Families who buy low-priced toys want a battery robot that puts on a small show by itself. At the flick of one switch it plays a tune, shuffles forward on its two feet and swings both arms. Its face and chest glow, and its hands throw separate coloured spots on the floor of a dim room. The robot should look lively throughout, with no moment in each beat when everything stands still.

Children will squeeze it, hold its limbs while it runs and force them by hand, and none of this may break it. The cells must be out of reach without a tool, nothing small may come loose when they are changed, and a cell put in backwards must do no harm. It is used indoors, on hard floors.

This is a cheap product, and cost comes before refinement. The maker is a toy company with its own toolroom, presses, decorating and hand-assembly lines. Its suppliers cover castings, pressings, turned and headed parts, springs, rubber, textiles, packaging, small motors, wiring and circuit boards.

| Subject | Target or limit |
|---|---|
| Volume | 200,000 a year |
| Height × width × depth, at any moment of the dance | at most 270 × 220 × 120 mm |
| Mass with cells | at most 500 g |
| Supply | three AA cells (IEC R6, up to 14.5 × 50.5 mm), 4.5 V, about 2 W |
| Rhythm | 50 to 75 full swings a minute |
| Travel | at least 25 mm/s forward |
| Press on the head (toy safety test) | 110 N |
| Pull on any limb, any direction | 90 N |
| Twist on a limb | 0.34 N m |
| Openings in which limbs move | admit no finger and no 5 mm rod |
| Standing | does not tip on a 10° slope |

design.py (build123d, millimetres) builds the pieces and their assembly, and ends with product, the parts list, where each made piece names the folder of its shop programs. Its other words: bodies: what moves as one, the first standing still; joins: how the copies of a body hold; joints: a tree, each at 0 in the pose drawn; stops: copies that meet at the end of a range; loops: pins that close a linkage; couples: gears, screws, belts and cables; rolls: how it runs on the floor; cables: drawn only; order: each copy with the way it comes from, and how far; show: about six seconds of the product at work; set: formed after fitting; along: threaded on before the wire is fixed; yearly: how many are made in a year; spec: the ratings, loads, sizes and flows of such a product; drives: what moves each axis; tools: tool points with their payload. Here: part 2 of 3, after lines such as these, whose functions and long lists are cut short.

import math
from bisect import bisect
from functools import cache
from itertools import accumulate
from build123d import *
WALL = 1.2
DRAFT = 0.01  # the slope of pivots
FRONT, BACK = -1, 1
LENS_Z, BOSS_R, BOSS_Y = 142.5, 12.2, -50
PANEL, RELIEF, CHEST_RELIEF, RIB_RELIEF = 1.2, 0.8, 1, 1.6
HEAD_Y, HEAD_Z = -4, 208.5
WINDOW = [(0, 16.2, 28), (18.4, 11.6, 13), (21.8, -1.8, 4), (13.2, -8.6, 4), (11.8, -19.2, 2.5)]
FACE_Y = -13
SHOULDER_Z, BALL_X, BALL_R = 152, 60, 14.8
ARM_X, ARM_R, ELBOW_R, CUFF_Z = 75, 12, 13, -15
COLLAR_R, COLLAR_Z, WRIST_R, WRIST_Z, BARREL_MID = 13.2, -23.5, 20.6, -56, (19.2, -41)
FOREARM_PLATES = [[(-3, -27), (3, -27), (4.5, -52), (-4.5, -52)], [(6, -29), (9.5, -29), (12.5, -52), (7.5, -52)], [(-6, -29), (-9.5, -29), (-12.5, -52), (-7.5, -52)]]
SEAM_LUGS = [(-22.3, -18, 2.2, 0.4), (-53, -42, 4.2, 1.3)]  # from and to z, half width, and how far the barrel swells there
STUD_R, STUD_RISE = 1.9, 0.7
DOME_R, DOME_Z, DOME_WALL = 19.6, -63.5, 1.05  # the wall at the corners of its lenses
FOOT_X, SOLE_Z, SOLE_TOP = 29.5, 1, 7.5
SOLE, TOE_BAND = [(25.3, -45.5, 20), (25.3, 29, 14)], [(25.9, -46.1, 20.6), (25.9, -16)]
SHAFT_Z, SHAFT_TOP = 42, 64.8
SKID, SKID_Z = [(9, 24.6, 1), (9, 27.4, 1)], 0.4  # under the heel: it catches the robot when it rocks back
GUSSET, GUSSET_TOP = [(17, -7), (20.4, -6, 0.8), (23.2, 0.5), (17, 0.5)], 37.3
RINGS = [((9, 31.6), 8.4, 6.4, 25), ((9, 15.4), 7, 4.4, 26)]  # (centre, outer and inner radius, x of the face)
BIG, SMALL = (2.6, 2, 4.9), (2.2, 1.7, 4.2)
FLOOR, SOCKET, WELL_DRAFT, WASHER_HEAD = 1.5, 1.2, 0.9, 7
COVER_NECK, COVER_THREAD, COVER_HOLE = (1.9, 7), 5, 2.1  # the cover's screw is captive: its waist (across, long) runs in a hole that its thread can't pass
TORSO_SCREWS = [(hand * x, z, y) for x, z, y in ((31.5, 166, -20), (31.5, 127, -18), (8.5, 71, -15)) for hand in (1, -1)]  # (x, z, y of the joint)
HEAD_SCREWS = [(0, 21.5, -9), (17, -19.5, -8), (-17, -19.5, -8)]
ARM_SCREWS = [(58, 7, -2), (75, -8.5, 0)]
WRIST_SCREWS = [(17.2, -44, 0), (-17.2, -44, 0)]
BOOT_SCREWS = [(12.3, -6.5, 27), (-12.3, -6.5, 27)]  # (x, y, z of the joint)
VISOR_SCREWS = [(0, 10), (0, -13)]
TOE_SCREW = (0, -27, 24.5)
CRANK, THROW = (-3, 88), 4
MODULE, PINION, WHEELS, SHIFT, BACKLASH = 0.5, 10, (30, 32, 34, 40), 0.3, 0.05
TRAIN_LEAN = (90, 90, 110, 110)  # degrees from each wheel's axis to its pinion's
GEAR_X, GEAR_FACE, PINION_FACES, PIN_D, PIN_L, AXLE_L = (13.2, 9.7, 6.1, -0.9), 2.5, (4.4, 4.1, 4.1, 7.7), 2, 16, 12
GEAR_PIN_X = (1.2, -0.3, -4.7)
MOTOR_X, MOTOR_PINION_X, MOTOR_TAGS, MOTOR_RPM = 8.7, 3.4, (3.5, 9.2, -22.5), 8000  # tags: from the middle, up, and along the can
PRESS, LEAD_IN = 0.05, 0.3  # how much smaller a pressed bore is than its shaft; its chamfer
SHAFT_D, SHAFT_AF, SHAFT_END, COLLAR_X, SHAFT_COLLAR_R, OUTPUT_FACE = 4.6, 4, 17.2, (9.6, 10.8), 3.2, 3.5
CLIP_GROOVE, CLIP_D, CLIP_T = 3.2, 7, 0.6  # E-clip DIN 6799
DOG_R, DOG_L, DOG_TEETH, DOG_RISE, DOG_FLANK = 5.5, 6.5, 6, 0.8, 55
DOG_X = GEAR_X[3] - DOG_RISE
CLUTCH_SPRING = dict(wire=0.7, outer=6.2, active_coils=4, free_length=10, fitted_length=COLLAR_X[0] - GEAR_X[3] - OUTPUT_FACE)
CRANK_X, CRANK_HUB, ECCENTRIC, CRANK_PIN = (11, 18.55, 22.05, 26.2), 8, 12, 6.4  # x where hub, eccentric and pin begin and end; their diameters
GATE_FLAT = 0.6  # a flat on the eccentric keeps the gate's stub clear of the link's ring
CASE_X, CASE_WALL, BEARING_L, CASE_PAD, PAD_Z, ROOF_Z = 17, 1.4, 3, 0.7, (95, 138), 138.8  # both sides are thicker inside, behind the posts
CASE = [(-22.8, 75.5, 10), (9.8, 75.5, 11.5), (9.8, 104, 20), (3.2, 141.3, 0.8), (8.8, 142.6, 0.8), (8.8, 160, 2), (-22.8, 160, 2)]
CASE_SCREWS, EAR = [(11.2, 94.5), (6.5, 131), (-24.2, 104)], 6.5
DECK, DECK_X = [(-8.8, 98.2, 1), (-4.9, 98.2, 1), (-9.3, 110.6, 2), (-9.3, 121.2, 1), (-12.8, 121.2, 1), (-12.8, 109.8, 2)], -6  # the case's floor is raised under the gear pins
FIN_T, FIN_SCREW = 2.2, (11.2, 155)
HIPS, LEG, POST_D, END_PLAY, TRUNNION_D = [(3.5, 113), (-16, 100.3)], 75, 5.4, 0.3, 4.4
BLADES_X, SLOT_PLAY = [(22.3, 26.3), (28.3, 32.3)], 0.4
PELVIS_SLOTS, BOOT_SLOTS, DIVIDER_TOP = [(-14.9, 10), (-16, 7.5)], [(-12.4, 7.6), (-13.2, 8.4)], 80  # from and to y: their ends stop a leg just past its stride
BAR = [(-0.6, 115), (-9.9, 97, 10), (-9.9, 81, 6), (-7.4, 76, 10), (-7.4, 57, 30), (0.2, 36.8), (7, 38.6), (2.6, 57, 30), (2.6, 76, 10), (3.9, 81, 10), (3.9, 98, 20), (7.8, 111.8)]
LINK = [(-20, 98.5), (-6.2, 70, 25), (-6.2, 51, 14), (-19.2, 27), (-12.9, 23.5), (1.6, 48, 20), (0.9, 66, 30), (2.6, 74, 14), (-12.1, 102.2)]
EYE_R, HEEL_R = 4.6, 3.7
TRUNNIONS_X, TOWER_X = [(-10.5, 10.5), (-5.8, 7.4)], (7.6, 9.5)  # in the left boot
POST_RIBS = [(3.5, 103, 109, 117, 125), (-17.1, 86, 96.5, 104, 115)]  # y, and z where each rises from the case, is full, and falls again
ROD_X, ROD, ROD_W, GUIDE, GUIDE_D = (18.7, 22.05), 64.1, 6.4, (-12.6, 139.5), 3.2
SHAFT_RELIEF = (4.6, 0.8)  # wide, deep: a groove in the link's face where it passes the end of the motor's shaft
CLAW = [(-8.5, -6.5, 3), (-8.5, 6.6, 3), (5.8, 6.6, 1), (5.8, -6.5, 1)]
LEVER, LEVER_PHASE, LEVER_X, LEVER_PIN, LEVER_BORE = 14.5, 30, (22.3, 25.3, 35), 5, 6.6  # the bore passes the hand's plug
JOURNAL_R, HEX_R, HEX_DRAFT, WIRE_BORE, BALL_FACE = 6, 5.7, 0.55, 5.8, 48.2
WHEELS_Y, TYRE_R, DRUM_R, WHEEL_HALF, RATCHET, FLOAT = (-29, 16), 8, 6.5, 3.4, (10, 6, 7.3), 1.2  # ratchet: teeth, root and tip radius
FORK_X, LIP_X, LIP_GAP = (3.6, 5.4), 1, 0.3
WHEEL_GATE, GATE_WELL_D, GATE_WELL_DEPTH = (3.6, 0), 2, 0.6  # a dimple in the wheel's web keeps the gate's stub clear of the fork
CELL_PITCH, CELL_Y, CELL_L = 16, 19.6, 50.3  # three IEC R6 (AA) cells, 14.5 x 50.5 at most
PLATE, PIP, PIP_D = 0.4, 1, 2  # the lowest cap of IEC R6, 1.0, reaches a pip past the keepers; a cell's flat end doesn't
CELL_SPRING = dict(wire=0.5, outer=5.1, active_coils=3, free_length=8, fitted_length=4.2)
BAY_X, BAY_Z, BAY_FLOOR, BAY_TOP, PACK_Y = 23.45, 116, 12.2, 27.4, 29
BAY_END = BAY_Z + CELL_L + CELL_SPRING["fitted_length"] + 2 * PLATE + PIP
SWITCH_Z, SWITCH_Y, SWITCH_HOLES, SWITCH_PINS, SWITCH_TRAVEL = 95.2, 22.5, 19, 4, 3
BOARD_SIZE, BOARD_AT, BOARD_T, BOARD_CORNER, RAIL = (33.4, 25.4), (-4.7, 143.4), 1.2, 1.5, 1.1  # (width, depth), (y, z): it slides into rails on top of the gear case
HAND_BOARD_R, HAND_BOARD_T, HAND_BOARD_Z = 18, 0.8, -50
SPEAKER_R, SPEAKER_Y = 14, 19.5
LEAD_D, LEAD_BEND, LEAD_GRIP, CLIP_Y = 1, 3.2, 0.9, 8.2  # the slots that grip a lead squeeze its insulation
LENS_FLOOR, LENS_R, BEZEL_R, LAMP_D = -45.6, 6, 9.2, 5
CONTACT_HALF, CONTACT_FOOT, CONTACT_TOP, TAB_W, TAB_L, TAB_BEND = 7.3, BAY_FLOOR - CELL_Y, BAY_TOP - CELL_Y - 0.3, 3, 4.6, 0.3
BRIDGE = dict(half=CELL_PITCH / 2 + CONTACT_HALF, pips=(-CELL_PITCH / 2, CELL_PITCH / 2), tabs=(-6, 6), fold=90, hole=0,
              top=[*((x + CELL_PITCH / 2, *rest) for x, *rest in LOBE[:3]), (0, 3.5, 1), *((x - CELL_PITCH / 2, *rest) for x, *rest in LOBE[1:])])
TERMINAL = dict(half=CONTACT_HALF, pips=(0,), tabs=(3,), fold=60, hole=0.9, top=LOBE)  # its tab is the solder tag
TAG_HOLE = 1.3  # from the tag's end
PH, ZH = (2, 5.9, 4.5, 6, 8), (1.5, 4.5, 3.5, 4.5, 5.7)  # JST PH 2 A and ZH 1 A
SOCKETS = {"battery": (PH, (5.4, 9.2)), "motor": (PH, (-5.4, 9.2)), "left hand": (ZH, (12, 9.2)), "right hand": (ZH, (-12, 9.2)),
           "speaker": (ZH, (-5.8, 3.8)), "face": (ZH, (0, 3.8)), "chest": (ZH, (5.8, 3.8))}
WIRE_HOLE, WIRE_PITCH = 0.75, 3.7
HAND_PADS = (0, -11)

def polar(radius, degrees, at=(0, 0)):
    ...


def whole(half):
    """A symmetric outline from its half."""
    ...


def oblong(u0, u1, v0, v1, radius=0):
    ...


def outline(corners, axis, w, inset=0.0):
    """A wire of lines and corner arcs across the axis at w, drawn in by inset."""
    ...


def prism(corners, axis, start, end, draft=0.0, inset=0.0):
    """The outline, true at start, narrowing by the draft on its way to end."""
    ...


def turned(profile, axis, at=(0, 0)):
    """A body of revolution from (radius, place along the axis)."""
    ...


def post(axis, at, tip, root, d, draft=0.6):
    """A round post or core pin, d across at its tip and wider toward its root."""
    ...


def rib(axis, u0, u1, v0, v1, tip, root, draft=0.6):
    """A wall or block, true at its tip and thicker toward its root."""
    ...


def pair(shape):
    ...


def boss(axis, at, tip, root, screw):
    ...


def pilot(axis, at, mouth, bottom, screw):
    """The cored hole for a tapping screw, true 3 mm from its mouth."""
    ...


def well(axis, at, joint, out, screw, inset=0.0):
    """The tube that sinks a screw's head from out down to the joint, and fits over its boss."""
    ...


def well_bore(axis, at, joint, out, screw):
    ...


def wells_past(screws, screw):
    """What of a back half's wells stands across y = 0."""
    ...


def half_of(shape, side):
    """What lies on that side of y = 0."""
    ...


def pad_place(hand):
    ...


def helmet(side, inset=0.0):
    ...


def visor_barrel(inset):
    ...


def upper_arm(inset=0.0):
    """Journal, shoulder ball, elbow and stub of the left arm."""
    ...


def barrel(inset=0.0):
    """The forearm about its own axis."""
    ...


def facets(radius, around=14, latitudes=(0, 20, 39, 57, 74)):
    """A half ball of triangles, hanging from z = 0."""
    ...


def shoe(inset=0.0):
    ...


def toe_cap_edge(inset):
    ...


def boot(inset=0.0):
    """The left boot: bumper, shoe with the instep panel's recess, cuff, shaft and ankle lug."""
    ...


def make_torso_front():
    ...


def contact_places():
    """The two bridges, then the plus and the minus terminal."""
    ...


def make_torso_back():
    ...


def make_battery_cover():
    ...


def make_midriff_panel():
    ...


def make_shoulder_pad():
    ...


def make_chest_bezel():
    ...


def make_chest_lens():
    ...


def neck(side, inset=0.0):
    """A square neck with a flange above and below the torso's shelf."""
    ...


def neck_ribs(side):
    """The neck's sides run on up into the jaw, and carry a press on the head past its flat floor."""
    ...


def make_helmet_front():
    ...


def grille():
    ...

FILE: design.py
def make_helmet_back():
    seat = [(SPEAKER_R - 1.5, 35), (SPEAKER_R - 1.2, SPEAKER_Y), (SPEAKER_R + 0.1, SPEAKER_Y), (SPEAKER_R + 0.2, SPEAKER_Y - 2.5), (SPEAKER_R + 1.3, SPEAKER_Y - 2.5), (SPEAKER_R + 1.8, 35)]
    with BuildPart() as room:
        add([helmet(BACK, WALL), neck(BACK, WALL)])
        add([turned(seat, "y"), *neck_ribs(BACK), *(well("y", (x, z), y, 35, BIG) for x, z, y in HEAD_SCREWS)], mode=Mode.SUBTRACT)
    with BuildPart() as shell:
        add([helmet(BACK), neck(BACK)])
        add(room.part, mode=Mode.SUBTRACT)
        split(bisect_by=Plane.XZ, keep=Keep.BOTTOM)
        add(wells_past(HEAD_SCREWS, BIG))
        add([*grille(), *(well_bore("y", (x, z), y, 35, BIG) for x, z, y in HEAD_SCREWS)], mode=Mode.SUBTRACT)
    return shell.part


def make_visor():
    with BuildPart() as room:
        add(visor_barrel(1.4))
        add([boss("y", at, FACE_Y, -30, SMALL) for at in VISOR_SCREWS], mode=Mode.SUBTRACT)
    with BuildPart() as visor:
        add(visor_barrel(0) & prism(whole(WINDOW), "y", FACE_Y + 1, -35, 0.6, 0.15))
        add(room.part, mode=Mode.SUBTRACT)
        add([pilot("y", at, FACE_Y, FACE_Y - 10, SMALL) for at in VISOR_SCREWS], mode=Mode.SUBTRACT)
    return visor.part


# ---------------------------------------------------------------- arms

PEG_Z = (CUFF_Z + COLLAR_Z) / 2 - 0.5  # the forearm's pegs key into the arm's stub


@cache
def arm_half(side):
    with BuildPart() as room:
        add(upper_arm(WALL))
        add([boss("y", (x, z), y, -20, SMALL) if side == FRONT else well("y", (x, z), y, 20, SMALL) for x, z, y in ARM_SCREWS], mode=Mode.SUBTRACT)
    with BuildPart() as half:
        add(upper_arm())
        add(room.part, mode=Mode.SUBTRACT)
        split(bisect_by=Plane.XZ, keep=Keep.TOP if side == FRONT else Keep.BOTTOM)
        if side == BACK:
            add(wells_past(ARM_SCREWS, SMALL))
        add([pilot("y", (x, z), y, y - 8.5, SMALL) if side == FRONT else well_bore("y", (x, z), y, 20, SMALL) for x, z, y in ARM_SCREWS], mode=Mode.SUBTRACT)
        add(post("y", (ARM_X, PEG_Z), side * 7, side * 12, 3.6, 0), mode=Mode.SUBTRACT)
    return half.part


def make_left_arm_front():
    return arm_half(FRONT)


def make_left_arm_back():
    return arm_half(BACK)


def make_right_arm_front():
    return mirror(arm_half(FRONT), Plane.YZ)


def make_right_arm_back():
    return mirror(arm_half(BACK), Plane.YZ)


def forearm_half(side):
    board, lip = HAND_BOARD_Z + 0.1, WRIST_Z - 1.8
    band = [(DOME_R + 0.15, lip - 1.2), (DOME_R + 1.9, lip - 1.3), (DOME_R + 2.3, lip - 0.8), (DOME_R + 2.3, WRIST_Z + 0.6), (DOME_R + 0.6, WRIST_Z + 1.7), (DOME_R - 0.8, WRIST_Z + 1.5),
            (DOME_R - 0.8, lip + 1.5), (DOME_R + 0.95, lip + 1.4), (DOME_R + 0.95, lip), (DOME_R + 0.15, lip - 0.05)]
    groove = [(HAND_BOARD_R - 1.2, board + 1.2), (HAND_BOARD_R - 1.2, board + 0.15), (HAND_BOARD_R + 0.25, board + 0.05), (HAND_BOARD_R + 0.25, board - HAND_BOARD_T - 0.25),
              (HAND_BOARD_R - 1.2, board - HAND_BOARD_T - 0.35), (HAND_BOARD_R - 1.2, board - HAND_BOARD_T - 1.4), (25, board - HAND_BOARD_T - 1.9), (25, board + 1.7)]
    with BuildPart() as room:
        add(barrel(WALL))
        add([turned(groove, "z"), post("y", (0, PEG_Z), side * 8.6, side * 14, 3.3)], mode=Mode.SUBTRACT)
        add([boss("y", (x, z), y, -20, SMALL) if side == FRONT else well("y", (x, z), y, 20, SMALL) for x, z, y in WRIST_SCREWS], mode=Mode.SUBTRACT)
    with BuildPart() as half:
        add(barrel())
        add(barrel(-0.7) & Compound([prism(plate, "y", side * 5, side * 25, 1) for plate in FOREARM_PLATES]))
        add([barrel(-swell) & prism(oblong(-30, 30, low, high), "y", -side, side * half_width, 1) for low, high, half_width, swell in SEAM_LUGS])
        add(post("y", (0, PEG_Z), side * (COLLAR_R + STUD_RISE), side * (COLLAR_R - 1), 2 * STUD_R - 0.8, 25))
        lug = 2.7 if side == FRONT else 3.7
        add([turned([(0, 0), (lug, 0), (lug - 0.1, side * 7.5), (lug - 0.5, side * 8.4), (0, side * 8.4)], "y", (x, z)) for x, z, _ in WRIST_SCREWS])
        add(room.part, mode=Mode.SUBTRACT)
        add(turned(band, "z"))
        add(half_of(half.part, side), mode=Mode.REPLACE)
        for x, z, y in WRIST_SCREWS:
            bore = post("y", (x, z), FLOOR, 20, SMALL[2] + 0.6) + post("y", (x, z), 0, FLOOR, SMALL[0] + 0.3, 0)
            add(pilot("y", (x, z), 0, -7, SMALL) if side == FRONT else bore, mode=Mode.SUBTRACT)
    return half.part


def make_forearm_front():
    return forearm_half(FRONT)


def make_forearm_back():
    return forearm_half(BACK)


def make_hand_dome():
    """Round outside and faceted inside: each facet is a plano-convex lens of 33 mm focus, which throws a beam of each lamp."""
    rim, ball = WRIST_Z - 1.75 - DOME_Z, DOME_R - 0.1
    with BuildPart() as dome:
        with BuildSketch(Plane.XZ):
            with BuildLine():
                Polyline((ball, 0), (DOME_R, rim), (DOME_R + 0.8, rim), (DOME_R + 0.8, rim + 1.25), (0, rim + 1.25), (0, -ball))
                RadiusArc((0, -ball), (ball, 0), -ball)
            make_face()
        revolve()
        add([facets(ball - DOME_WALL), post("z", (0, 0), 0, 10, 2 * (ball - DOME_WALL) + 0.06)], mode=Mode.SUBTRACT)
    return dome.part


# ---------------------------------------------------------------- boots

def ankles():
    """(y, z) of the leg bar's trunnions and the parallel link's."""
    return [(y, z - LEG) for y, z in HIPS]


@cache
def boot_shell():
    keepers = []  # ribs that close the sole's forks over the axles and the trunnions, and meet the trunnions' ends
    for y0, y1 in ((WHEELS_Y[0] - 4, WHEELS_Y[0] + 2.5), (WHEELS_Y[1] - 3, 35)):
        keepers += pair(rib("z", FORK_X[0] + 0.6, FORK_X[1] - 0.2, y0, y1, TYRE_R + 1.15, 60, 0.5))
    for (y, z), ends, inner in zip(ankles(), TRUNNIONS_X, (TOWER_X[0], FORK_X[0])):
        for way, end in zip((-1, 1), ends):
            top = z + TRUNNION_D / 2 + 0.15
            keepers.append(rib("z", *sorted((way * inner, way * 25)), y - 0.7, y + 0.7, top, 70, 0.5) + rib("z", *sorted((end + way * 0.25, way * 24)), y - 0.65, y + 0.65, z - 1.5, top, 0.5))
    slots = [oblong(x0 - SLOT_PLAY - FOOT_X, x1 + SLOT_PLAY - FOOT_X, *ends, 0.6) for (x0, x1), ends in zip(BLADES_X, BOOT_SLOTS)]
    keepers.append(prism(oblong(slots[0][1][0], slots[1][0][0], -20, 20), "z", SHAFT_TOP - 3, SHAFT_TOP))
    x, y, z = TOE_SCREW
    with BuildPart() as room:
        add(boot(WALL))
        add([*keepers, *(boss("z", (x, y), z, 60, BIG) for x, y, z in BOOT_SCREWS), rib("z", -4.6, 4.6, y - 3.7, y + 3.7, z - FLOOR, 50)], mode=Mode.SUBTRACT)
    with BuildPart() as shell:
        add(boot())
        add(prism(GUSSET, "z", 20, GUSSET_TOP, 1))
        add([turned([(0, 23), (outer + 0.4, 23), (outer - 0.3, x), (inner + 0.6, x), (inner, x - 1), (0, x - 1)], "x", at) for at, outer, inner, x in RINGS])
        add(room.part, mode=Mode.SUBTRACT)
        split(bisect_by=Plane.XY.offset(SOLE_TOP))
        add([prism(slot, "z", SHAFT_TOP - 3, SHAFT_TOP + 1) for slot in slots], mode=Mode.SUBTRACT)
        add([pilot("z", (x, y), z, z + 17, BIG) for x, y, z in BOOT_SCREWS], mode=Mode.SUBTRACT)
        add(post("z", (x, y), z, 50, 2.1 * SMALL[0] + 0.3) + post("z", (x, y), z - 3, z, SMALL[0] + 0.3, 0), mode=Mode.SUBTRACT)
    return shell.part


def make_left_boot():
    return boot_shell()


def make_right_boot():
    return mirror(boot_shell(), Plane.YZ)


def make_instep_panel():
    x, y, z = TOE_SCREW
    with BuildPart() as room:
        add(shoe(-0.1))
        add(boss("z", (x, y), z, 50, SMALL), mode=Mode.SUBTRACT)
    with BuildPart() as panel:
        add(shoe(-0.1 - PANEL) & toe_cap_edge(0.1))
        add(room.part, mode=Mode.SUBTRACT)
        add(pilot("z", (x, y), z, z + 7.4, SMALL), mode=Mode.SUBTRACT)
    return panel.part


def wheel_windows():
    return [prism(oblong(-FORK_X[0], FORK_X[0], y - RATCHET[2] - FLOAT - LIP_GAP, y + 7), "z", 0, SOLE_Z + WALL) for y in WHEELS_Y]


def make_sole():
    floor, axle = SOLE_Z + WALL, TYRE_R
    (bar_y, bar_z), (link_y, link_z) = ankles()
    seat, (_, well_y, well_z) = TRUNNION_D / 2, BOOT_SCREWS[0]
    fork = [(WHEELS_Y[0] - 11, 0), (WHEELS_Y[1] + 7, 0), (WHEELS_Y[1] + 6.8, axle + 1.1), (link_y + 8, axle + 1.1), (link_y + 5, link_z + seat + 0.6),
            (link_y - 5, link_z + seat + 0.6), (link_y - 7, axle + 1.1), (WHEELS_Y[0] - 10.8, axle + 1.1)]
    tower = [(well_y, 0), (bar_y + 6.5, 0), (bar_y + 5.2, bar_z + seat + 0.6), (bar_y - 5.2, bar_z + seat + 0.6), (bar_y - 6.5, well_z - 1), (well_y + 0.4, well_z - 1)]
    with BuildPart() as sole:
        for plan in (SOLE, TOE_BAND):
            slab = prism(whole(plan), "z", SOLE_TOP, SOLE_Z, 1.5)
            add(slab.fillet(1.2, slab.faces().sort_by(Axis.Z)[0].edges()))
        add(prism(whole(SOLE), "z", SOLE_TOP, floor, 1.5, WALL), mode=Mode.SUBTRACT)
        add(prism(whole(SKID), "z", SOLE_Z, SKID_Z, 20))
        # walls with forks for the trunnions and blind slots in which the axles float
        walls = prism(fork, "x", 0, 10) & prism(oblong(FORK_X[0], FORK_X[1] + 0.1, -60, 60), "z", floor, 45, 0.5)
        walls += [rib("z", FORK_X[1] - 0.5, AXLE_L / 2 + 1.3, y - 2.2 - FLOAT, y + 2.2, axle + 1.1, floor) for y in WHEELS_Y]
        walls += prism(tower, "x", 0, 12) & prism(oblong(TOWER_X[0] - 0.2, TOWER_X[1] + 0.2, -60, 60), "z", floor, 45, 0.5)
        notch = whole([(seat + 0.08, -seat, 1.5), (seat + 0.12, seat - 0.3), (seat + 1.1, seat + 1.4)])
        seats = [prism([(y + u, z + v, *rest) for u, v, *rest in notch], "x", x0 - 1, x1 + 0.8) for (y, z), (x0, x1) in zip(ankles(), (TOWER_X, FORK_X))]
        seats += [prism(oblong(y - 1.05 - FLOAT, y + 1.05, axle - 1.05, 20), "x", 0, AXLE_L / 2 + 0.25) for y in WHEELS_Y]
        add(pair(walls - seats))
        for y in WHEELS_Y:  # the lip that the ratchet meets
            tip, root = y - RATCHET[2] - LIP_GAP, y - RATCHET[2] - FLOAT - LIP_GAP
            add(prism([(root - 1.5, floor), (root, floor), (root, axle), (tip, axle), (tip, axle + 0.7), (root, axle + 1.1), (root - 1.4, axle + 1.1)], "x", LIP_X, FORK_X[0] + 0.5))
        add([well("z", (x, y), z, floor, BIG) for x, y, z in BOOT_SCREWS])
        add([*wheel_windows(), *(well_bore("z", (x, y), z, 0, BIG) for x, y, z in BOOT_SCREWS)], mode=Mode.SUBTRACT)
    return sole.part


def make_ratchet_wheel():
    teeth, root, tip = RATCHET
    with BuildPart() as wheel:
        with BuildSketch(Plane.YZ.offset(0.4)):
            Polygon([p for k in range(teeth) for p in (polar(root, 181 - 360 * k / teeth), polar(tip, 185 - 360 * (k + 1) / teeth), polar(tip, 181 - 360 * (k + 1) / teeth))][::-1], align=None)
        extrude(amount=WHEEL_HALF - 0.4)
        add(post("x", (0, 0), -WHEEL_HALF, 0.4, 2 * DRUM_R, 0))
        add(turned([(2.2, -WHEEL_HALF), (5.1, -WHEEL_HALF), (4.9, 1.8), (2.3, 1.8)], "x"), mode=Mode.SUBTRACT)
        add(post("x", (0, 0), -5, 5, PIN_D - PRESS, 0), mode=Mode.SUBTRACT)
        add(post("x", WHEEL_GATE, WHEEL_HALF - GATE_WELL_DEPTH, WHEEL_HALF, GATE_WELL_D, 15), mode=Mode.SUBTRACT)
    return wheel.part


AXLE_PROFILE = [(0, 0), (PIN_D / 2 - 0.2, 0), (PIN_D / 2, 0.3), (PIN_D / 2, AXLE_L - 0.3), (PIN_D / 2 - 0.2, AXLE_L), (0, AXLE_L)]
AXLE_KNURL = (AXLE_L / 2 - 2.5, AXLE_L / 2 + 2.5)


def make_axle():
    with BuildPart() as axle:
        with BuildSketch(Plane.XZ):
            Polygon(AXLE_PROFILE, align=None)
        revolve()
    return axle.part


def make_tyre():
    """Its bore is stretched 3% over the wheel's drum."""
    with BuildPart() as tyre:
        with BuildSketch(Plane.YZ.offset(-WHEEL_HALF + 0.2)):
            Circle(TYRE_R)
            Circle(DRUM_R - 0.2, mode=Mode.SUBTRACT)
        extrude(amount=WHEEL_HALF + 0.2)
        fillet(tyre.edges().filter_by(GeomType.CIRCLE).group_by(SortBy.RADIUS)[-1], 0.5)
    return tyre.part


# ---------------------------------------------------------------- drive

def train():
    """(y, z) of the motor, the three compound gears and the crank."""
    axes = [CRANK]
    for teeth, lean in zip(WHEELS[::-1], TRAIN_LEAN[::-1]):
        axes.append(polar(MODULE * (teeth + PINION) / 2, lean, axes[-1]))
    return axes[::-1]


def gear_outline(teeth, shift, facing):
    """Involute teeth of 20 degrees, long enough to overlap with all the bores' play taken up; a tooth's middle points toward facing."""
    pitch, pressure = MODULE * teeth / 2, math.radians(20)
    addendum, dedendum = (0.9, 1.4) if teeth == PINION else (1.2, 1.2)
    base, root, tip = pitch * math.cos(pressure), pitch - MODULE * (dedendum - shift), pitch + MODULE * (addendum + shift)
    involute = lambda r: math.tan(a := math.acos(min(base / r, 1))) - a
    half = lambda r: math.degrees((MODULE * (math.pi / 2 + 2 * shift * math.tan(pressure)) - BACKLASH) / (2 * pitch) + involute(pitch) - involute(r))
    low = max(base, root)
    radii, edges = (low, (2 * low + tip) / 3, tip), []
    for k in range(teeth):
        middle, step = facing + 360 * k / teeth, 360 / teeth
        rise, fall = ([polar(r, middle + way * half(r)) for r in radii] for way in (-1, 1))
        gap = [fall[0], *([polar(root, middle + half(low)), polar(root, middle + step - half(low))] if low > root else []), polar(low, middle + step - half(low))]
        edges += [Edge.make_three_point_arc(*rise), Edge.make_line(rise[-1], fall[-1]), Edge.make_three_point_arc(*fall), *map(Edge.make_line, gap, gap[1:])]
    return Face(Wire(edges))


def wheel_outline(stage):
    return gear_outline(WHEELS[stage], -SHIFT, TRAIN_LEAN[stage] + 180 / WHEELS[stage])


def pinion_outline(stage):
    return gear_outline(PINION, SHIFT, TRAIN_LEAN[stage] + 180)


def bore(d, mouth):
    """A hole up the z axis, with a lead-in at its mouth."""
    return turned([(0, mouth), (d / 2 + LEAD_IN, mouth), (d / 2, mouth + LEAD_IN), (d / 2, mouth + 20), (0, mouth + 20)], "z")


def hex_bore(across, mouth, floor, draft=0.0):
    """A hexagonal hole along the z axis, true at its floor, with a lead-in at its mouth."""
    corners, throat = [polar(across / math.sqrt(3), 60 * k) for k in range(6)], mouth + math.copysign(LEAD_IN, floor - mouth)
    return prism(corners, "z", floor, mouth, -draft) + prism(corners, "z", throat, mouth, -45, -abs(floor - throat) * math.tan(math.radians(draft)))


def make_motor_pinion():
    with BuildPart() as pinion:
        extrude(pinion_outline(0), PINION_FACES[0], dir=(0, 0, 1))
        add(bore(PIN_D - PRESS, 0), mode=Mode.SUBTRACT)
    return pinion.part


def compound_gear(stage):
    """The wheel stands on z = 0, and the next stage's pinion hangs under it."""
    with BuildPart() as gear:
        extrude(wheel_outline(stage), GEAR_FACE, dir=(0, 0, 1))
        extrude(pinion_outline(stage + 1), PINION_FACES[stage + 1], dir=(0, 0, -1))
        add(bore(PIN_D + 0.1, -PINION_FACES[stage + 1]), mode=Mode.SUBTRACT)
    return gear.part


def make_first_gear():
    return compound_gear(0)


def make_second_gear():
    return compound_gear(1)


def make_third_gear():
    return compound_gear(2)


def dog_teeth(base, way, turn):
    slope = DOG_RISE / 2 / math.tan(math.radians(DOG_FLANK))
    ends = []
    for radius in (3.2, DOG_R - 0.5):
        half = radius * math.tan(math.radians(90 / DOG_TEETH - 1))
        ends.append(outline([(-half - slope, base), (half + slope, base), (half - slope, base + way * DOG_RISE), (slope - half, base + way * DOG_RISE)], "x", radius))
    return [Solid.make_loft(ends, ruled=True).rotate(Axis.Z, turn + 360 * k / DOG_TEETH) for k in range(DOG_TEETH)]


def make_output_gear():
    with BuildPart() as gear:
        extrude(wheel_outline(3), OUTPUT_FACE, dir=(0, 0, 1))
        add(dog_teeth(0, -1, 0))
        add(turned([(3.8, OUTPUT_FACE), (7.6, OUTPUT_FACE), (7.5, 1.8), (3.9, 1.8)], "z"), mode=Mode.SUBTRACT)
        add([bore(SHAFT_D + 0.2, 0), turned([(0, OUTPUT_FACE - 2.7), (SHAFT_D / 2 + 0.4, OUTPUT_FACE), (0, OUTPUT_FACE)], "z")], mode=Mode.SUBTRACT)
    return gear.part


def make_clutch_dog():
    """It slips over the shaft's hexagon, and the spring holds it against the E-clip."""
    with BuildPart() as dog:
        with BuildSketch(Plane.XZ):
            Polygon((0, -DOG_L), (3.8, -DOG_L), (3.9, -1.8), (DOG_R, -1.8), (DOG_R, 0), (0, 0), align=None)
        revolve()
        add(dog_teeth(0, 1, 180 / DOG_TEETH))
        add(hex_bore(SHAFT_AF + 0.1, 0, -DOG_L), mode=Mode.SUBTRACT)
    return dog.part


SHAFT_PROFILE = [(0, -SHAFT_END), (SHAFT_AF / 2 - 0.3, -SHAFT_END), (SHAFT_D / 2, 0.8 - SHAFT_END), (SHAFT_D / 2, COLLAR_X[0]), (SHAFT_COLLAR_R, COLLAR_X[0]), (SHAFT_COLLAR_R, COLLAR_X[1]),
                 (SHAFT_D / 2, COLLAR_X[1]), (SHAFT_D / 2, SHAFT_END - 0.8), (SHAFT_AF / 2 - 0.3, SHAFT_END), (0, SHAFT_END)]
SHAFT_FLATS, SHAFT_GROOVE = [(-SHAFT_END, DOG_X + 0.2), (COLLAR_X[1], SHAFT_END)], (DOG_X - DOG_L - CLIP_T - 0.05, DOG_X - DOG_L)


def make_crankshaft():
    """Hexagons key the dog and clock both cranks; the output gear runs on the round between them."""
    with BuildPart() as shaft:
        with BuildSketch(Plane.XZ):
            Polygon(SHAFT_PROFILE, align=None)
        revolve()
        for start, end in SHAFT_FLATS:
            with BuildSketch(Plane.XY.offset(start)):
                Circle(SHAFT_D)
                RegularPolygon(SHAFT_AF / 2, 6, major_radius=False, mode=Mode.SUBTRACT)
            extrude(amount=end - start, mode=Mode.SUBTRACT)
        add(turned([(r, z) for r, z, _ in oblong(CLIP_GROOVE / 2, SHAFT_D, *SHAFT_GROOVE)], "z"), mode=Mode.SUBTRACT)
    return shaft.part


def coil(spring):
    with BuildPart() as tube:
        with BuildSketch():
            Circle(spring["outer"] / 2)
            Circle(spring["outer"] / 2 - spring["wire"], mode=Mode.SUBTRACT)
        extrude(amount=spring["fitted_length"])
    return tube.part


def make_clutch_spring():
    return coil(CLUTCH_SPRING)


def make_crank():
    """Its z is the robot's x; the pin points down in the left one. The hub runs in the case, and is pressed on until the shaft meets the floor of its bore."""
    mouth, face, shoulder, tip = CRANK_X
    with BuildPart() as crank:
        add(post("z", (0, 0), mouth, face, CRANK_HUB - 0.1, 0.5))
        chamfer(crank.edges().sort_by(Axis.Z)[0], 0.4)
        add(post("z", (0, -THROW), shoulder, face, ECCENTRIC - 0.05, 0.5))
        add(post("z", (0, -THROW), tip, shoulder, CRANK_PIN - 0.05, 0.5))
        chamfer([edge for edge in crank.edges().filter_by(GeomType.CIRCLE) if edge.arc_center.Z > face + 1 and (edge.radius > CRANK_PIN / 2 + 1 or edge.arc_center.Z > shoulder + 1)], LEAD_IN)
        add([hex_bore(SHAFT_AF - PRESS, mouth, SHAFT_END), post("z", (0, -THROW), face + 1.4, tip, 3)], mode=Mode.SUBTRACT)
        rim = -THROW - ECCENTRIC / 2
        add(rib("z", -ECCENTRIC / 2, ECCENTRIC / 2, rim - 1, rim + GATE_FLAT, face, shoulder), mode=Mode.SUBTRACT)
    return crank.part


def side_posts(hand):
    """On each side of the case: the two posts that a leg hangs on, their ribs, and the arm link's guide pin."""
    steps = lambda a, b: [(0, CASE_X), (3.7, CASE_X), (3.5, a - 0.1), (POST_D / 2, a - 0.1), (POST_D / 2 - (b - a) * DRAFT, b), (POST_D / 2 - 0.3, b + END_PLAY), (0, b + END_PLAY)]
    guide = [(0, CASE_X), (GUIDE_D / 2 + 4 * DRAFT, CASE_X), (GUIDE_D / 2, ROD_X[1] - 0.7), (GUIDE_D / 2 - 0.5, ROD_X[1] - 0.1), (0, ROD_X[1] - 0.1)]
    posts = [turned([(r, hand * x) for r, x in profile], "x", at) for at, profile in [(GUIDE, guide)] + [(at, steps(*span)) for at, span in zip(HIPS, BLADES_X)]]
    for (y, *heights), (start, _) in zip(POST_RIBS, BLADES_X):
        root, crest = hand * (CASE_X + 0.5), hand * (start - 0.5)
        posts.append(rib("x", y - 1.1, y + 1.1, 70, 140, crest + hand, root - hand) & prism(list(zip((root, crest, crest, root), heights)), "y", y - 2, y + 2))
    return posts


def post_cores(hand, inset=0.0):
    return [post("x", at, hand * (end - 7.2 + inset), hand * (CASE_X - CASE_PAD - 0.1), 3.2 + 2 * inset) for at, (_, end) in zip(HIPS, BLADES_X)]


def post_pilots(hand):
    return [pilot("x", at, hand * (end + 1), hand * (end - 7.3), SMALL) for at, (_, end) in zip(HIPS, BLADES_X)]


def crank_bore(hand, inset=0.0):
    """It has the taper of the crank's hub."""
    return post("x", CRANK, hand * (CASE_X - BEARING_L), hand * (CASE_X + 2), CRANK_HUB + 0.15 + 2 * inset, 0.55)


def deck(inset=0.0):
    return prism(DECK, "x", -CASE_X - 2, DECK_X + inset, 0.5, -inset)


def gear_room(inset=CASE_WALL):
    """The inside of the case, under its roof."""
    room = prism(CASE, "x", CASE_X, inset - CASE_X - CASE_WALL, 0.5, inset) & prism(oblong(-40, 40, 60, ROOF_Z + CASE_WALL), "x", CASE_X, -20, 0.5, inset)
    return room - prism(oblong(-40, 40, PAD_Z[0], 170), "x", -20, inset - CASE_X - CASE_WALL + CASE_PAD) - deck(inset)


def board_bay(inset=0.0):
    """The room on the case's roof for the sound board and the leads; the case's sides shut it off from all that moves."""
    motor_y, reach = train()[0][0], MOTOR_TAGS[0] + 1.6
    tags = prism(oblong(motor_y - reach, motor_y + reach, ROOF_Z - 1, ROOF_Z + 3), "x", CASE_X, MOTOR_X + MOTOR_TAGS[2] - 1.5, 0.5, inset)
    return prism(oblong(CASE[0][0] + FIN_T, 15, ROOF_Z + CASE_WALL, 166), "x", CASE_X, inset - CASE_X, 0.5, inset) + tags


def board_rails(hand):
    """A groove that the board slides into from behind, with a lead-in and an end stop."""
    (y, z), depth = BOARD_AT, BOARD_SIZE[1]
    front, mouth, low, high = y - depth / 2 - 0.1, 2.6, z - 0.1, z + BOARD_T + 0.1
    rails = prism(oblong(front - 1.2, mouth, low - 1.2, high + 1.2), "x", hand * (CASE_X - RAIL), hand * (CASE_X + 0.5))
    return rails - prism([(front, low), (mouth - 1, low), (mouth + 0.1, low - 0.5), (mouth + 0.1, high + 0.5), (mouth - 1, high), (front, high)], "x", -20, 20)

def lead_slot(hand):
    """A funnel and a slot that grips a hand's two leads in line with the shoulder."""
    slot = whole([(LEAD_GRIP / 2, -LEAD_D - 0.1), (LEAD_GRIP / 2, 4), (3, 10)])
    return prism([(y, SHOULDER_Z + u) for u, y in slot], "x", hand * (CASE_X - 1), hand * (CASE_X + 2))


def case_cores(inset=0.0):
    """The two taller pin bosses are hollowed from outside."""
    return [post("x", (y, z - 0.4), x - 1.3 + inset, DECK_X, 2 + 2 * inset) for (y, z), x in zip(train()[1:3], GEAR_PIN_X)]


def make_gear_case():
    motor_y, motor_z = train()[0]
    with BuildPart() as case:
        add(prism(CASE, "x", CASE_X, -CASE_X - CASE_WALL, 0.5))
        add([boss("x", at, CASE_X - EAR, CASE_X, SMALL) for at in CASE_SCREWS])
        add([gear_room(), board_bay(), deck(), lead_slot(-1)], mode=Mode.SUBTRACT)
        add([post("x", at, x - face - 0.15, DECK_X + CASE_WALL, 4) for at, x, face in zip(train()[1:4], GEAR_X, PINION_FACES[1:])])
        add(side_posts(-1) + [board_rails(-1), post("x", CRANK, BEARING_L - CASE_X, -CASE_X, CRANK_HUB + 3.2)])
        add(rib("x", motor_y + 10.25, motor_y + 11.5, motor_z - 4, motor_z + 3, -6, -CASE_X, 0.5))
        add([*case_cores(), *post_cores(-1), *post_pilots(-1), *(pilot("x", at, CASE_X, CASE_X - EAR, SMALL) for at in CASE_SCREWS)], mode=Mode.SUBTRACT)
        add([post("x", at, x - 0.05, CASE_X, PIN_D + 0.02, 0.55) for at, x in zip(train()[1:4], GEAR_PIN_X)], mode=Mode.SUBTRACT)
        add([crank_bore(-1), post("x", train()[0], -CASE_X - 2, -CASE_X + 4, 10.1, 0)], mode=Mode.SUBTRACT)
        add([post("y", (hand * FIN_SCREW[0], FIN_SCREW[1]), CASE[0][0] - 1, CASE[0][0] + 4, BIG[0] + 0.3, 0) for hand in (1, -1)], mode=Mode.SUBTRACT)
    return case.part


def make_gear_case_lid():
    motor_y, motor_z = train()[0]
    with BuildPart() as lid:
        add([prism(CASE, "x", CASE_X, CASE_X + CASE_WALL), *(post("x", at, CASE_X, CASE_X + CASE_WALL, 4.9, 0) for at in CASE_SCREWS)])
        add(prism(CASE, "x", CASE_X, CASE_X - CASE_PAD, 10, CASE_WALL + 0.1) & prism(oblong(-40, 40, *PAD_Z), "x", 0, 20))
        add(post("x", train()[0], CASE_X, CASE_X - 1, 7.6), mode=Mode.SUBTRACT)
        add(side_posts(1) + [board_rails(1), post("x", CRANK, CASE_X - BEARING_L, CASE_X, CRANK_HUB + 3.2)])
        add([post("x", at, x + GEAR_FACE + 0.15, CASE_X, 4.2) for at, x in zip(train()[1:4], GEAR_X)])
        # two pegs stand on the motor's face, and four fingers round its can keep the pinion in mesh
        add([post("x", (motor_y + way * 6.5, motor_z + 2.5), MOTOR_X + 0.2, CASE_X, 2.6) for way in (1, -1)])
        finger = [(0, MOTOR_X - 3), (0.7, MOTOR_X - 3), (1.1, MOTOR_X - 2), (1.22, CASE_X), (0, CASE_X)]
        add([turned(finger, "x", polar(11.2, degrees, train()[0])) for degrees in (37, 143, 217, 323)])
        # pegs inside the case's walls locate it
        inside = CASE_WALL + 1.3
        add([post("x", at, CASE_X - 2.5, CASE_X, 2.4) for at in ((CASE[0][0] + inside, 112), (CASE[0][0] + 10, CASE[0][1] + inside), (CASE[1][0] - inside, 101))])
        add([*post_cores(1), *post_pilots(1), *(post("x", at, x + PIN_L + 0.05, 5, PIN_D + 0.05, 0) for at, x in zip(train()[1:4], GEAR_PIN_X))], mode=Mode.SUBTRACT)
        add([post("x", train()[3], GEAR_PIN_X[2] + PIN_L + 1.3, CASE_X + CASE_WALL, 2), lead_slot(1), crank_bore(1)], mode=Mode.SUBTRACT)
        add([post("x", at, CASE_X - 4, CASE_X + 2, d, 0) for at, d in [(train()[0], 3)] + [(at, SMALL[0] + 0.3) for at in CASE_SCREWS]], mode=Mode.SUBTRACT)
    return lid.part


def trunnion(at, root, tips):
    """Two pivots in line, with draft from the blade's middle."""
    radius, pivots = TRUNNION_D / 2, []
    for tip in tips:
        neck = tip - math.copysign(LEAD_IN, tip - root)
        pivots.append(turned([(0, tip), (radius - LEAD_IN, tip), (radius, neck), (radius + abs(neck - root) * DRAFT, root), (0, root)], "x", at))
    return pivots


def blade(corners, hip, ankle, start, end, slot=False):
    """A flat leg member with its hip eye."""
    with BuildPart() as part:
        with BuildSketch(Plane.YZ.offset(start)):
            add(Face(outline(corners, "z", 0)))
            for at, radius, mode in ((hip, EYE_R, Mode.ADD), (ankle, HEEL_R, Mode.ADD), (hip, POST_D / 2 + 0.1, Mode.SUBTRACT)):
                with Locations(at):
                    Circle(radius, mode=mode)
            if slot:
                with Locations(CRANK):
                    SlotCenterToCenter(2 * THROW + 0.8, CRANK_PIN + 0.25, rotation=90, mode=Mode.SUBTRACT)
        extrude(amount=end - start, dir=(1, 0, 0))
    return part.part


def make_left_leg_bar():
    with BuildPart() as bar:
        add(blade(BAR, HIPS[0], ankles()[0], *BLADES_X[0], slot=True))
        add(trunnion(ankles()[0], sum(BLADES_X[0]) / 2, [FOOT_X + x for x in TRUNNIONS_X[0]]))
    return bar.part


def make_right_leg_bar():
    return mirror(make_left_leg_bar(), Plane.YZ)


def make_parallel_link():
    """Cranked, so that it runs beside the leg bar where it shows; it lies about x = 0."""
    half, reach = ((end - start) / 2 for start, end in (BLADES_X[1], TRUNNIONS_X[1]))
    with BuildPart() as link:
        add(blade(LINK, HIPS[1], ankles()[1], -half, half))
        add(trunnion(ankles()[1], 0, (-reach, reach)))
    return link.part


def lever_pin(swing):
    """(y, z) of the lever's pin with the arm so many degrees forward."""
    return polar(LEVER, 180 + LEVER_PHASE - swing, (0, SHOULDER_Z))


def link_lean(pin):
    """Degrees that an arm link leans forward with its crank pin at (y, z)."""
    return math.degrees(math.atan2(pin[0] - GUIDE[0], GUIDE[1] - pin[1]))


def arm_swing(pin):
    """Degrees that an arm stands forward with its crank pin at (y, z)."""
    (y, z), tilt = polar(ROD, 90 + link_lean(pin), pin), math.radians(link_lean(pin) - link_lean(CRANK))
    return LEVER_PHASE + math.degrees(math.asin(((z - SHOULDER_Z) * math.cos(tilt) - y * math.sin(tilt)) / LEVER) - tilt)


CRANK_PINS = {1: (CRANK[0], CRANK[1] - THROW), -1: (CRANK[0], CRANK[1] + THROW)}
SWINGS = [arm_swing(polar(THROW, degrees, CRANK)) for degrees in range(0, 360, 2)]


def make_arm_link():
    """Straight from its ring to its claw, which lies level and opens to the back."""
    reach, jaw = math.dist(CRANK, GUIDE), LEVER_PIN / 2 + 0.12
    with BuildPart() as link:
        with BuildSketch():
            Circle(ECCENTRIC / 2 + 2.3)
            Polygon(whole([(ROD_W / 2, 0), (ROD_W / 2, reach - 14), (ROD_W / 2 + 1.5, reach - 7), (ROD_W / 2 + 1.5, ROD - 4)]), align=None)
            Circle(ECCENTRIC / 2 + 0.12, mode=Mode.SUBTRACT)
            with Locations(Pos(0, ROD) * Rot(0, 0, -link_lean(CRANK))):
                add(Face(outline(CLAW, "z", 0)))
                mouth = [(-0.9 - jaw, -jaw, 2.5), (3.6, -jaw), (7, -jaw - 2), (7, jaw + 2), (3.6, jaw), (-0.9 - jaw, jaw, 2.5)]
                add(Face(outline(mouth, "z", 0)), mode=Mode.SUBTRACT)
            with Locations((0, reach)):
                SlotCenterToCenter(2 * THROW + 0.6, GUIDE_D + 0.25, rotation=90, mode=Mode.SUBTRACT)
        extrude(amount=ROD_X[1] - ROD_X[0], dir=(0, 0, 1))
        with BuildSketch():
            with Locations((0, math.dist(CRANK, train()[0]))):
                SlotCenterToCenter(2 * THROW, SHAFT_RELIEF[0], rotation=90)
        extrude(amount=SHAFT_RELIEF[1], mode=Mode.SUBTRACT)
    return link.part


def make_arm_lever():
    """Points along -x; its z is the robot's x."""
    face, floor, mouth = LEVER_X
    with BuildPart() as lever:
        with BuildSketch(Plane.XY.offset(face)):
            Circle(HEX_R + 1.4)
            with Locations((-LEVER, 0)):
                Circle(LEVER_PIN / 2 + 1.3)
            Polygon((0, -5.8), (0, 5.8), (-LEVER, 3.7), (-LEVER, -3.7), align=None)
        extrude(amount=floor - face)
        add([post("z", (0, 0), mouth, floor, 2 * HEX_R + 2.2), post("z", (-LEVER, 0), ROD_X[0] + 0.2, face, LEVER_PIN - 0.05, 0.5)])
        add(hex_bore((HEX_R - 0.04) * math.sqrt(3), mouth, floor, HEX_DRAFT), mode=Mode.SUBTRACT)
        add([bore(LEVER_BORE, face), post("z", (-LEVER, 0), ROD_X[0], floor, 2)], mode=Mode.SUBTRACT)
    return lever.part


# ---------------------------------------------------------------- electrics

def contact_outline(kind, length=TAB_L):
    """The flat contact, with tabs of that length."""
    tab = [(-TAB_W / 2, 0, 0), (-TAB_W / 2, -length, 0), (TAB_W / 2, -length, 0), (TAB_W / 2, 0, 0)]
    foot = [(x + u, CONTACT_FOOT + v, radius) for x in kind["tabs"] for u, v, radius in tab]
    return [(-kind["half"], CONTACT_FOOT, 1), *foot, (kind["half"], CONTACT_FOOT, 1), *kind["top"]]


def tab_tip(fold):
    """How the end of a flat tab is moved by bending it so many degrees under the bay's floor."""
    bend = Pos(0, CONTACT_FOOT - WALL + TAB_BEND - 0.02, PLATE + TAB_BEND)
    return bend * Rot(-fold, 0, 0) * Pos(0, math.radians(fold) * (TAB_BEND + PLATE / 2), 0) * bend.inverse()


def contact(kind, fold):
    """A pip meets a cell's cap or centres a spring."""
    straight, end = WALL - TAB_BEND + 0.02, CONTACT_FOOT - TAB_L
    pip = lambda x, z: Solid.make_cone(PIP_D / 2 + PIP, PIP_D / 2, PIP, Plane((x, 0, z)))
    with BuildPart() as plate:
        extrude(Face(outline(contact_outline(kind, straight), "z", 0)), PLATE, dir=(0, 0, 1))
        add([pip(x, PLATE) for x in kind["pips"]])
        add([pip(x, 0) for x in kind["pips"]], mode=Mode.SUBTRACT)
        for x in kind["tabs"]:
            x0, x1, root = x - TAB_W / 2, x + TAB_W / 2, CONTACT_FOOT - straight
            tip = prism(oblong(x0, x1, end, root - math.radians(fold) * (TAB_BEND + PLATE / 2)), "z", 0, PLATE)
            add(tab_tip(fold) * (tip - post("z", (x, end + TAG_HOLE), -1, 1, kind["hole"], 0) if kind["hole"] else tip))
            if fold:
                add(Solid.revolve(Face(outline(oblong(x0, x1, 0, PLATE), "y", root)), fold, Axis((0, root, PLATE + TAB_BEND), (-1, 0, 0))))
    return plate.part


def make_bridge_contact():
    return contact(BRIDGE, BRIDGE["fold"])


def make_terminal_contact():
    return contact(TERMINAL, TERMINAL["fold"])


def make_cell_spring():
    return coil(CELL_SPRING)


def pad_pair(at, pitch=WIRE_PITCH):
    return [(at[0] + way * pitch / 2, at[1]) for way in (-1, 1)]


def make_sound_board():
    with BuildPart() as board:
        with BuildSketch():
            RectangleRounded(*BOARD_SIZE, BOARD_CORNER)
            with Locations([p for kind, at in SOCKETS.values() for p in pad_pair(at, kind[0])]):
                Circle(WIRE_HOLE / 2, mode=Mode.SUBTRACT)
        extrude(amount=BOARD_T)
    return board.part


def make_hand_board():
    with BuildPart() as board:
        with BuildSketch():
            Circle(HAND_BOARD_R)
            with Locations(pad_pair(HAND_PADS)):
                Circle(WIRE_HOLE / 2, mode=Mode.SUBTRACT)
        extrude(amount=HAND_BOARD_T)
    return board.part


# ---------------------------------------------------------------- bought parts

def make_screw(screw, length, flange=0):
    d, _, head = screw
    top = 0.83 * d
    crown = [(flange / 2, 0), (flange / 2, 0.6), (head / 2, 0.6)] if flange else [(head / 2, 0)]
    with BuildPart() as part:
        with BuildSketch(Plane.XZ):
            Polygon((0, -length), (0.09 * d, -length), (d / 2, 0.8 * d - length), (d / 2, 0), *crown, (head / 2, 0.58 * top), (head / 3, top), (0, top), align=None)
        revolve()
        with Locations((0, 0, top)):
            for turn in (0, 90):
                Box(0.55 * head, 0.5, top, rotation=(0, 0, turn), mode=Mode.SUBTRACT)
    return part.part


def make_cover_screw():
    waist, length = COVER_NECK
    with BuildPart() as part:
        add(make_screw(BIG, length + COVER_THREAD))
        add(turned([(waist / 2, 0), (BIG[0], 0), (BIG[0], -length), (waist / 2, -length)], "z"), mode=Mode.SUBTRACT)
    return part.part


def make_clutch_clip():
    with BuildPart() as clip:
        with BuildSketch():
            Circle(CLIP_D / 2)
            Circle(CLIP_GROOVE / 2, mode=Mode.SUBTRACT)
            Polygon((0, -1.35), (1.2, -1.35), (4, -1.2), (4, 1.2), (1.2, 1.35), (0, 1.35), align=None, mode=Mode.SUBTRACT)
        extrude(amount=CLIP_T)
    return clip.part


def plug_body(kind, play=0.0):
    """About the middle of its two pins, with the key toward -y."""
    pitch, width, depth, high, top = kind
    x, back, front = width / 2 - 0.5 + play, depth / 2 - 1 + play, -depth / 2 + 0.1 - play
    return prism(whole([(0.5 + play, front - 0.6), (0.5 + play, front), (x, front), (x, back)]), "z", 1.2, top)


def make_socket(kind):
    pitch, width, depth, high, _ = kind
    with BuildPart() as socket:
        add(prism(oblong(-width / 2, width / 2, -depth / 2 - 0.5, depth / 2 - 0.5), "z", 0, high))
        add(plug_body(kind, -0.01), mode=Mode.SUBTRACT)
        add([post("z", at, -BOARD_T - 1.5, high - 1, 0.6, 0) for at in pad_pair((0, 0), pitch)])
    return socket.part


def make_plug(kind):
    pitch, width, depth, high, top = kind
    with BuildPart() as plug:
        add([plug_body(kind), prism(oblong(-width / 2, width / 2, -depth / 2 - 0.5, depth / 2 - 0.5), "z", top - 0.8, top)])
        add([post("z", at, 0, high - 0.5, 0.58, 0) for at in pad_pair((0, 0), pitch)], mode=Mode.SUBTRACT)
    return plug.part


def make_pin():
    with BuildPart() as pin:
        Cylinder(PIN_D / 2, PIN_L, align=(Align.CENTER, Align.CENTER, Align.MIN))
        chamfer(pin.edges().filter_by(GeomType.CIRCLE), 0.2)
    return pin.part


def make_motor():
    """130 size: the shaft points along +z from the face at z = 0, and two tags stand on its end cap."""
    with BuildPart() as motor:
        with BuildSketch():
            Circle(10)
            Rectangle(20, 15, mode=Mode.INTERSECT)
        extrude(amount=-25)
        add([post("z", (0, 0), 1.6, 0, 6, 0), post("z", (0, 0), -27, -25, 10, 0)])
        across, top, along = MOTOR_TAGS
        with Locations((across, top, along), (-across, top, along)):
            Box(0.4, 3, 1.8, align=(Align.CENTER, Align.MAX, Align.CENTER))
        add(post("z", (0, 0), -24, 2, PIN_D + 0.06, 0), mode=Mode.SUBTRACT)
    return motor.part


def make_motor_shaft():
    with BuildPart() as shaft:
        add(post("z", (0, 0), -23.9, 9.5, PIN_D, 0))
    return shaft.part


def make_cell():
    with BuildPart() as cell:
        with BuildSketch(Plane.XZ):
            Polygon((0, 0), (6.75, 0), (7.15, 0.5), (7.15, 48.6), (6.75, 49.1), (2.55, 49.1), (2.55, CELL_L), (0, CELL_L), align=None)
        revolve()
    return cell.part


def make_lamp():
    with BuildPart() as lamp:
        Cylinder(LAMP_D / 2, 6.1, align=(Align.CENTER, Align.CENTER, Align.MIN))
        Cylinder(2.9, 1, align=(Align.CENTER, Align.CENTER, Align.MIN))
        with Locations((0, 0, 6.1)):
            Sphere(LAMP_D / 2)
        with Locations((1.25, 0, -2), (-1.25, 0, -2)):
            Box(0.5, 0.5, 4)
    return lamp.part


def make_speaker():
    """It sounds toward +z; its rim is at z = 0."""
    with BuildPart() as speaker:
        with BuildSketch(Plane.XZ):
            Polygon((0, -5.5), (7.5, -5.5), (7.5, -3.5), (9.5, -2.5), (SPEAKER_R, -2.5), (SPEAKER_R, 0), (SPEAKER_R - 1.5, 0), (6, -1.6), (0, -0.8), align=None)
        revolve()
        with Locations((2, -11, -2.75), (-2, -11, -2.75)):
            Box(2, 2, 0.5)
    return speaker.part


def make_switch():
    """The plate stands on z = 0, the case and three pins hang under it."""
    with BuildPart() as switch:
        Box(23, 7.4, 0.5, align=(Align.CENTER, Align.CENTER, Align.MIN))
        Box(13, 7.4, 6.5, align=(Align.CENTER, Align.CENTER, Align.MAX))
        with Locations([(k * SWITCH_PINS, 0, -8) for k in (-1, 0, 1)]):
            Box(0.6, 2, 3)
        with Locations((0, 0, -1)):
            Box(3 + SWITCH_TRAVEL, 3.1, 4, mode=Mode.SUBTRACT)
        with GridLocations(SWITCH_HOLES, 1, 2, 1):
            Cylinder(1.2, 2, mode=Mode.SUBTRACT)
    return switch.part


def make_switch_slider():
    with BuildPart() as slider:
        with Locations((0, 0, -2.95)):
            Box(3, 3, 12.4, align=(Align.CENTER, Align.CENTER, Align.MIN))
    return slider.part


# ---------------------------------------------------------------- where everything stands

SIDES = {"left": 1, "right": -1}
FACING = {"+x": Plane.YZ.location, "-x": Rot(0, 180, 0) * Plane.YZ.location, "+y": Rot(-90, 0, 0), "-y": Rot(90, 0, 0), "-z": Rot(180, 0, 0)}
OUT, IN = {1: FACING["+x"], -1: FACING["-x"]}, {1: FACING["-x"], -1: FACING["+x"]}
SWING = {hand: arm_swing(pin) for hand, pin in CRANK_PINS.items()}
HEAD = Pos(0, HEAD_Y, HEAD_Z)
ARM = {hand: Pos(0, 0, SHOULDER_Z) * Rot(-swing, 0, 0) for hand, swing in SWING.items()}
FOREARM = {hand: place * Pos(hand * ARM_X, 0, 0) for hand, place in ARM.items()}
FOOT = {hand: Pos(hand * FOOT_X, 0, 0) for hand in (1, -1)}
WHEEL = [FOOT[hand] * Pos(0, y, TYRE_R) for hand in (1, -1) for y in WHEELS_Y]
BOARD = Pos(0, *BOARD_AT)
PLUGS = {name: BOARD * Pos(*at, BOARD_T) for name, (_, at) in SOCKETS.items()}
HAND_BOARD = {hand: place * Pos(0, 0, HAND_BOARD_Z) * FACING["-z"] for hand, place in FOREARM.items()}
LENS = Pos(0, LENS_FLOOR, LENS_Z) * FACING["-y"]
LAMPS = [HEAD * Pos(0, FACE_Y + WALL + 1, 0) * FACING["-y"], LENS * Pos(0, 0, -5.2)]
SPEAKER = HEAD * Pos(0, SPEAKER_Y, 0) * FACING["+y"] * Rot(0, 0, 180)
SWITCH = Pos(0, SWITCH_Y, SWITCH_Z) * FACING["+y"]
MOTOR = Pos(MOTOR_X, *train()[0]) * FACING["+x"]
PLUS_DOWN = Pos(0, CELL_Y, BAY_Z + PLATE + PIP + CELL_L) * FACING["-z"]
SPRING_TOP = BAY_END - PLATE - CELL_SPRING["fitted_length"]


def arm_link_place(hand):
    return Pos(min(hand * x for x in ROD_X), *CRANK_PINS[hand]) * Rot(link_lean(CRANK_PINS[hand]), 0, 0) * FACING["+x"]


def plugs_of(kind):
    return [PLUGS[name] for name in SOCKETS if SOCKETS[name][0] == kind]


def from_behind(screws, place=Pos()):
    return [place * Pos(x, y + FLOOR, z) * FACING["+y"] for x, z, y in screws]


if __name__ == "__main__":
    big_screw, small_screw, short_screw, washer_screw = make_screw(BIG, 8), make_screw(SMALL, 6.5), make_screw(SMALL, 5), make_screw(SMALL, 6.5, WASHER_HEAD)
    shoulder_pad, forearm_front, forearm_back, hand_dome, hand_board = make_shoulder_pad(), make_forearm_front(), make_forearm_back(), make_hand_dome(), make_hand_board()
    instep_panel, sole, wheel, tyre, axle, pin = make_instep_panel(), make_sole(), make_ratchet_wheel(), make_tyre(), make_axle(), make_pin()
    crank, parallel_link, arm_link, arm_lever = make_crank(), make_parallel_link(), make_arm_link(), make_arm_lever()
    bridge, terminal, cell_spring, cell, lamp = make_bridge_contact(), make_terminal_contact(), make_cell_spring(), make_cell(), make_lamp()
    power_socket, power_plug, signal_socket, signal_plug = make_socket(PH), make_plug(PH), make_socket(ZH), make_plug(ZH)
    assembly = Compound(children=[
        Pos() * make_torso_front(),  # Torso front-1
        Pos() * make_torso_back(),  # Torso back-1
        Pos() * make_midriff_panel(),  # Midriff panel-1
        Pos() * make_battery_cover(),  # Battery cover-1
        *[pad_place(hand) * shoulder_pad for hand in (1, -1)],  # Shoulder pad
        LENS * make_chest_bezel(),  # Chest bezel-1
        LENS * make_chest_lens(),  # Chest lens-1
        HEAD * make_helmet_front(),  # Helmet front-1
        HEAD * make_helmet_back(),  # Helmet back-1
        HEAD * make_visor(),  # Visor-1
        ARM[1] * make_left_arm_front(),  # Left arm front-1
        ARM[1] * make_left_arm_back(),  # Left arm back-1
        ARM[-1] * make_right_arm_front(),  # Right arm front-1
        ARM[-1] * make_right_arm_back(),  # Right arm back-1
        *[place * forearm_front for place in FOREARM.values()],  # Forearm front
        *[place * forearm_back for place in FOREARM.values()],  # Forearm back
        *[place * Pos(0, 0, DOME_Z) * hand_dome for place in FOREARM.values()],  # Hand dome
        *[place * hand_board for place in HAND_BOARD.values()],  # Hand board
        FOOT[1] * make_left_boot(),  # Left boot-1
        FOOT[-1] * make_right_boot(),  # Right boot-1
        *[place * instep_panel for place in FOOT.values()],  # Instep panel
        *[place * sole for place in FOOT.values()],  # Sole
        *[place * wheel for place in WHEEL],  # Ratchet wheel
        *[place * tyre for place in WHEEL],  # Tyre
        *[place * Pos(-AXLE_L / 2, 0, 0) * FACING["+x"] * axle for place in WHEEL],  # Axle
        Pos() * make_left_leg_bar(),  # Left leg bar-1
        Pos() * make_right_leg_bar(),  # Right leg bar-1
        *[Pos(hand * sum(BLADES_X[1]) / 2, 0, 0) * parallel_link for hand in (1, -1)],  # Parallel link
        *[arm_link_place(hand) * arm_link for hand in (1, -1)],  # Arm link
        *[ARM[hand] * Rot(LEVER_PHASE, 0, 0) * OUT[hand] * arm_lever for hand in (1, -1)],  # Arm lever
        Pos() * make_gear_case(),  # Gear case-1
        Pos() * make_gear_case_lid(),  # Gear case lid-1
        MOTOR * make_motor(),  # Motor-1
        MOTOR * make_motor_shaft(),  # Motor shaft-1
        MOTOR * Pos(0, 0, MOTOR_PINION_X) * make_motor_pinion(),  # Motor pinion-1
        Pos(GEAR_X[0], *train()[1]) * FACING["+x"] * make_first_gear(),  # First gear-1
        Pos(GEAR_X[1], *train()[2]) * FACING["+x"] * make_second_gear(),  # Second gear-1
        Pos(GEAR_X[2], *train()[3]) * FACING["+x"] * make_third_gear(),  # Third gear-1
        *[Pos(x, *at) * FACING["+x"] * pin for x, at in zip(GEAR_PIN_X, train()[1:])],  # Gear pin
        Pos(GEAR_X[3], *CRANK) * FACING["+x"] * make_output_gear(),  # Output gear-1
        Pos(DOG_X, *CRANK) * FACING["+x"] * make_clutch_dog(),  # Clutch dog-1
        Pos(SHAFT_GROOVE[0], *CRANK) * FACING["+x"] * make_clutch_clip(),  # Clutch clip-1
        Pos(GEAR_X[3] + OUTPUT_FACE, *CRANK) * FACING["+x"] * make_clutch_spring(),  # Clutch spring-1
        Pos(0, *CRANK) * FACING["+x"] * make_crankshaft(),  # Crankshaft-1
        *[Pos(0, *CRANK) * OUT[hand] * crank for hand in (1, -1)],  # Crank
        *[place * bridge for _, place in contact_places()[:2]],  # Bridge contact
        *[place * terminal for _, place in contact_places()[2:]],  # Terminal contact
        *[Pos(x, CELL_Y, z) * cell_spring for x, z in ((0, BAY_Z + PLATE), (-CELL_PITCH, SPRING_TOP), (CELL_PITCH, SPRING_TOP))],  # Cell spring
        *[place * cell for place in (Pos(-CELL_PITCH, 0, 0) * PLUS_DOWN, Pos(0, CELL_Y, BAY_END - PLATE - PIP - CELL_L), Pos(CELL_PITCH, 0, 0) * PLUS_DOWN)],  # Cell
        BOARD * make_sound_board(),  # Sound board-1
        *[place * power_socket for place in plugs_of(PH)],  # Power socket
        *[place * power_plug for place in plugs_of(PH)],  # Power plug
        *[place * signal_socket for place in plugs_of(ZH)],  # Signal socket
        *[place * signal_plug for place in plugs_of(ZH)],  # Signal plug
        SWITCH * make_switch(),  # Switch-1
        SWITCH * Pos(SWITCH_TRAVEL / 2, 0, 0) * make_switch_slider(),  # Switch slider-1
        SPEAKER * make_speaker(),  # Speaker-1
        LAMPS[0] * lamp,  # Face lamp-1
        LAMPS[1] * lamp,  # Chest lamp-1
        *[place * big_screw for place in from_behind(TORSO_SCREWS)],  # Torso screw
        *[place * big_screw for place in from_behind(HEAD_SCREWS, HEAD)],  # Helmet screw
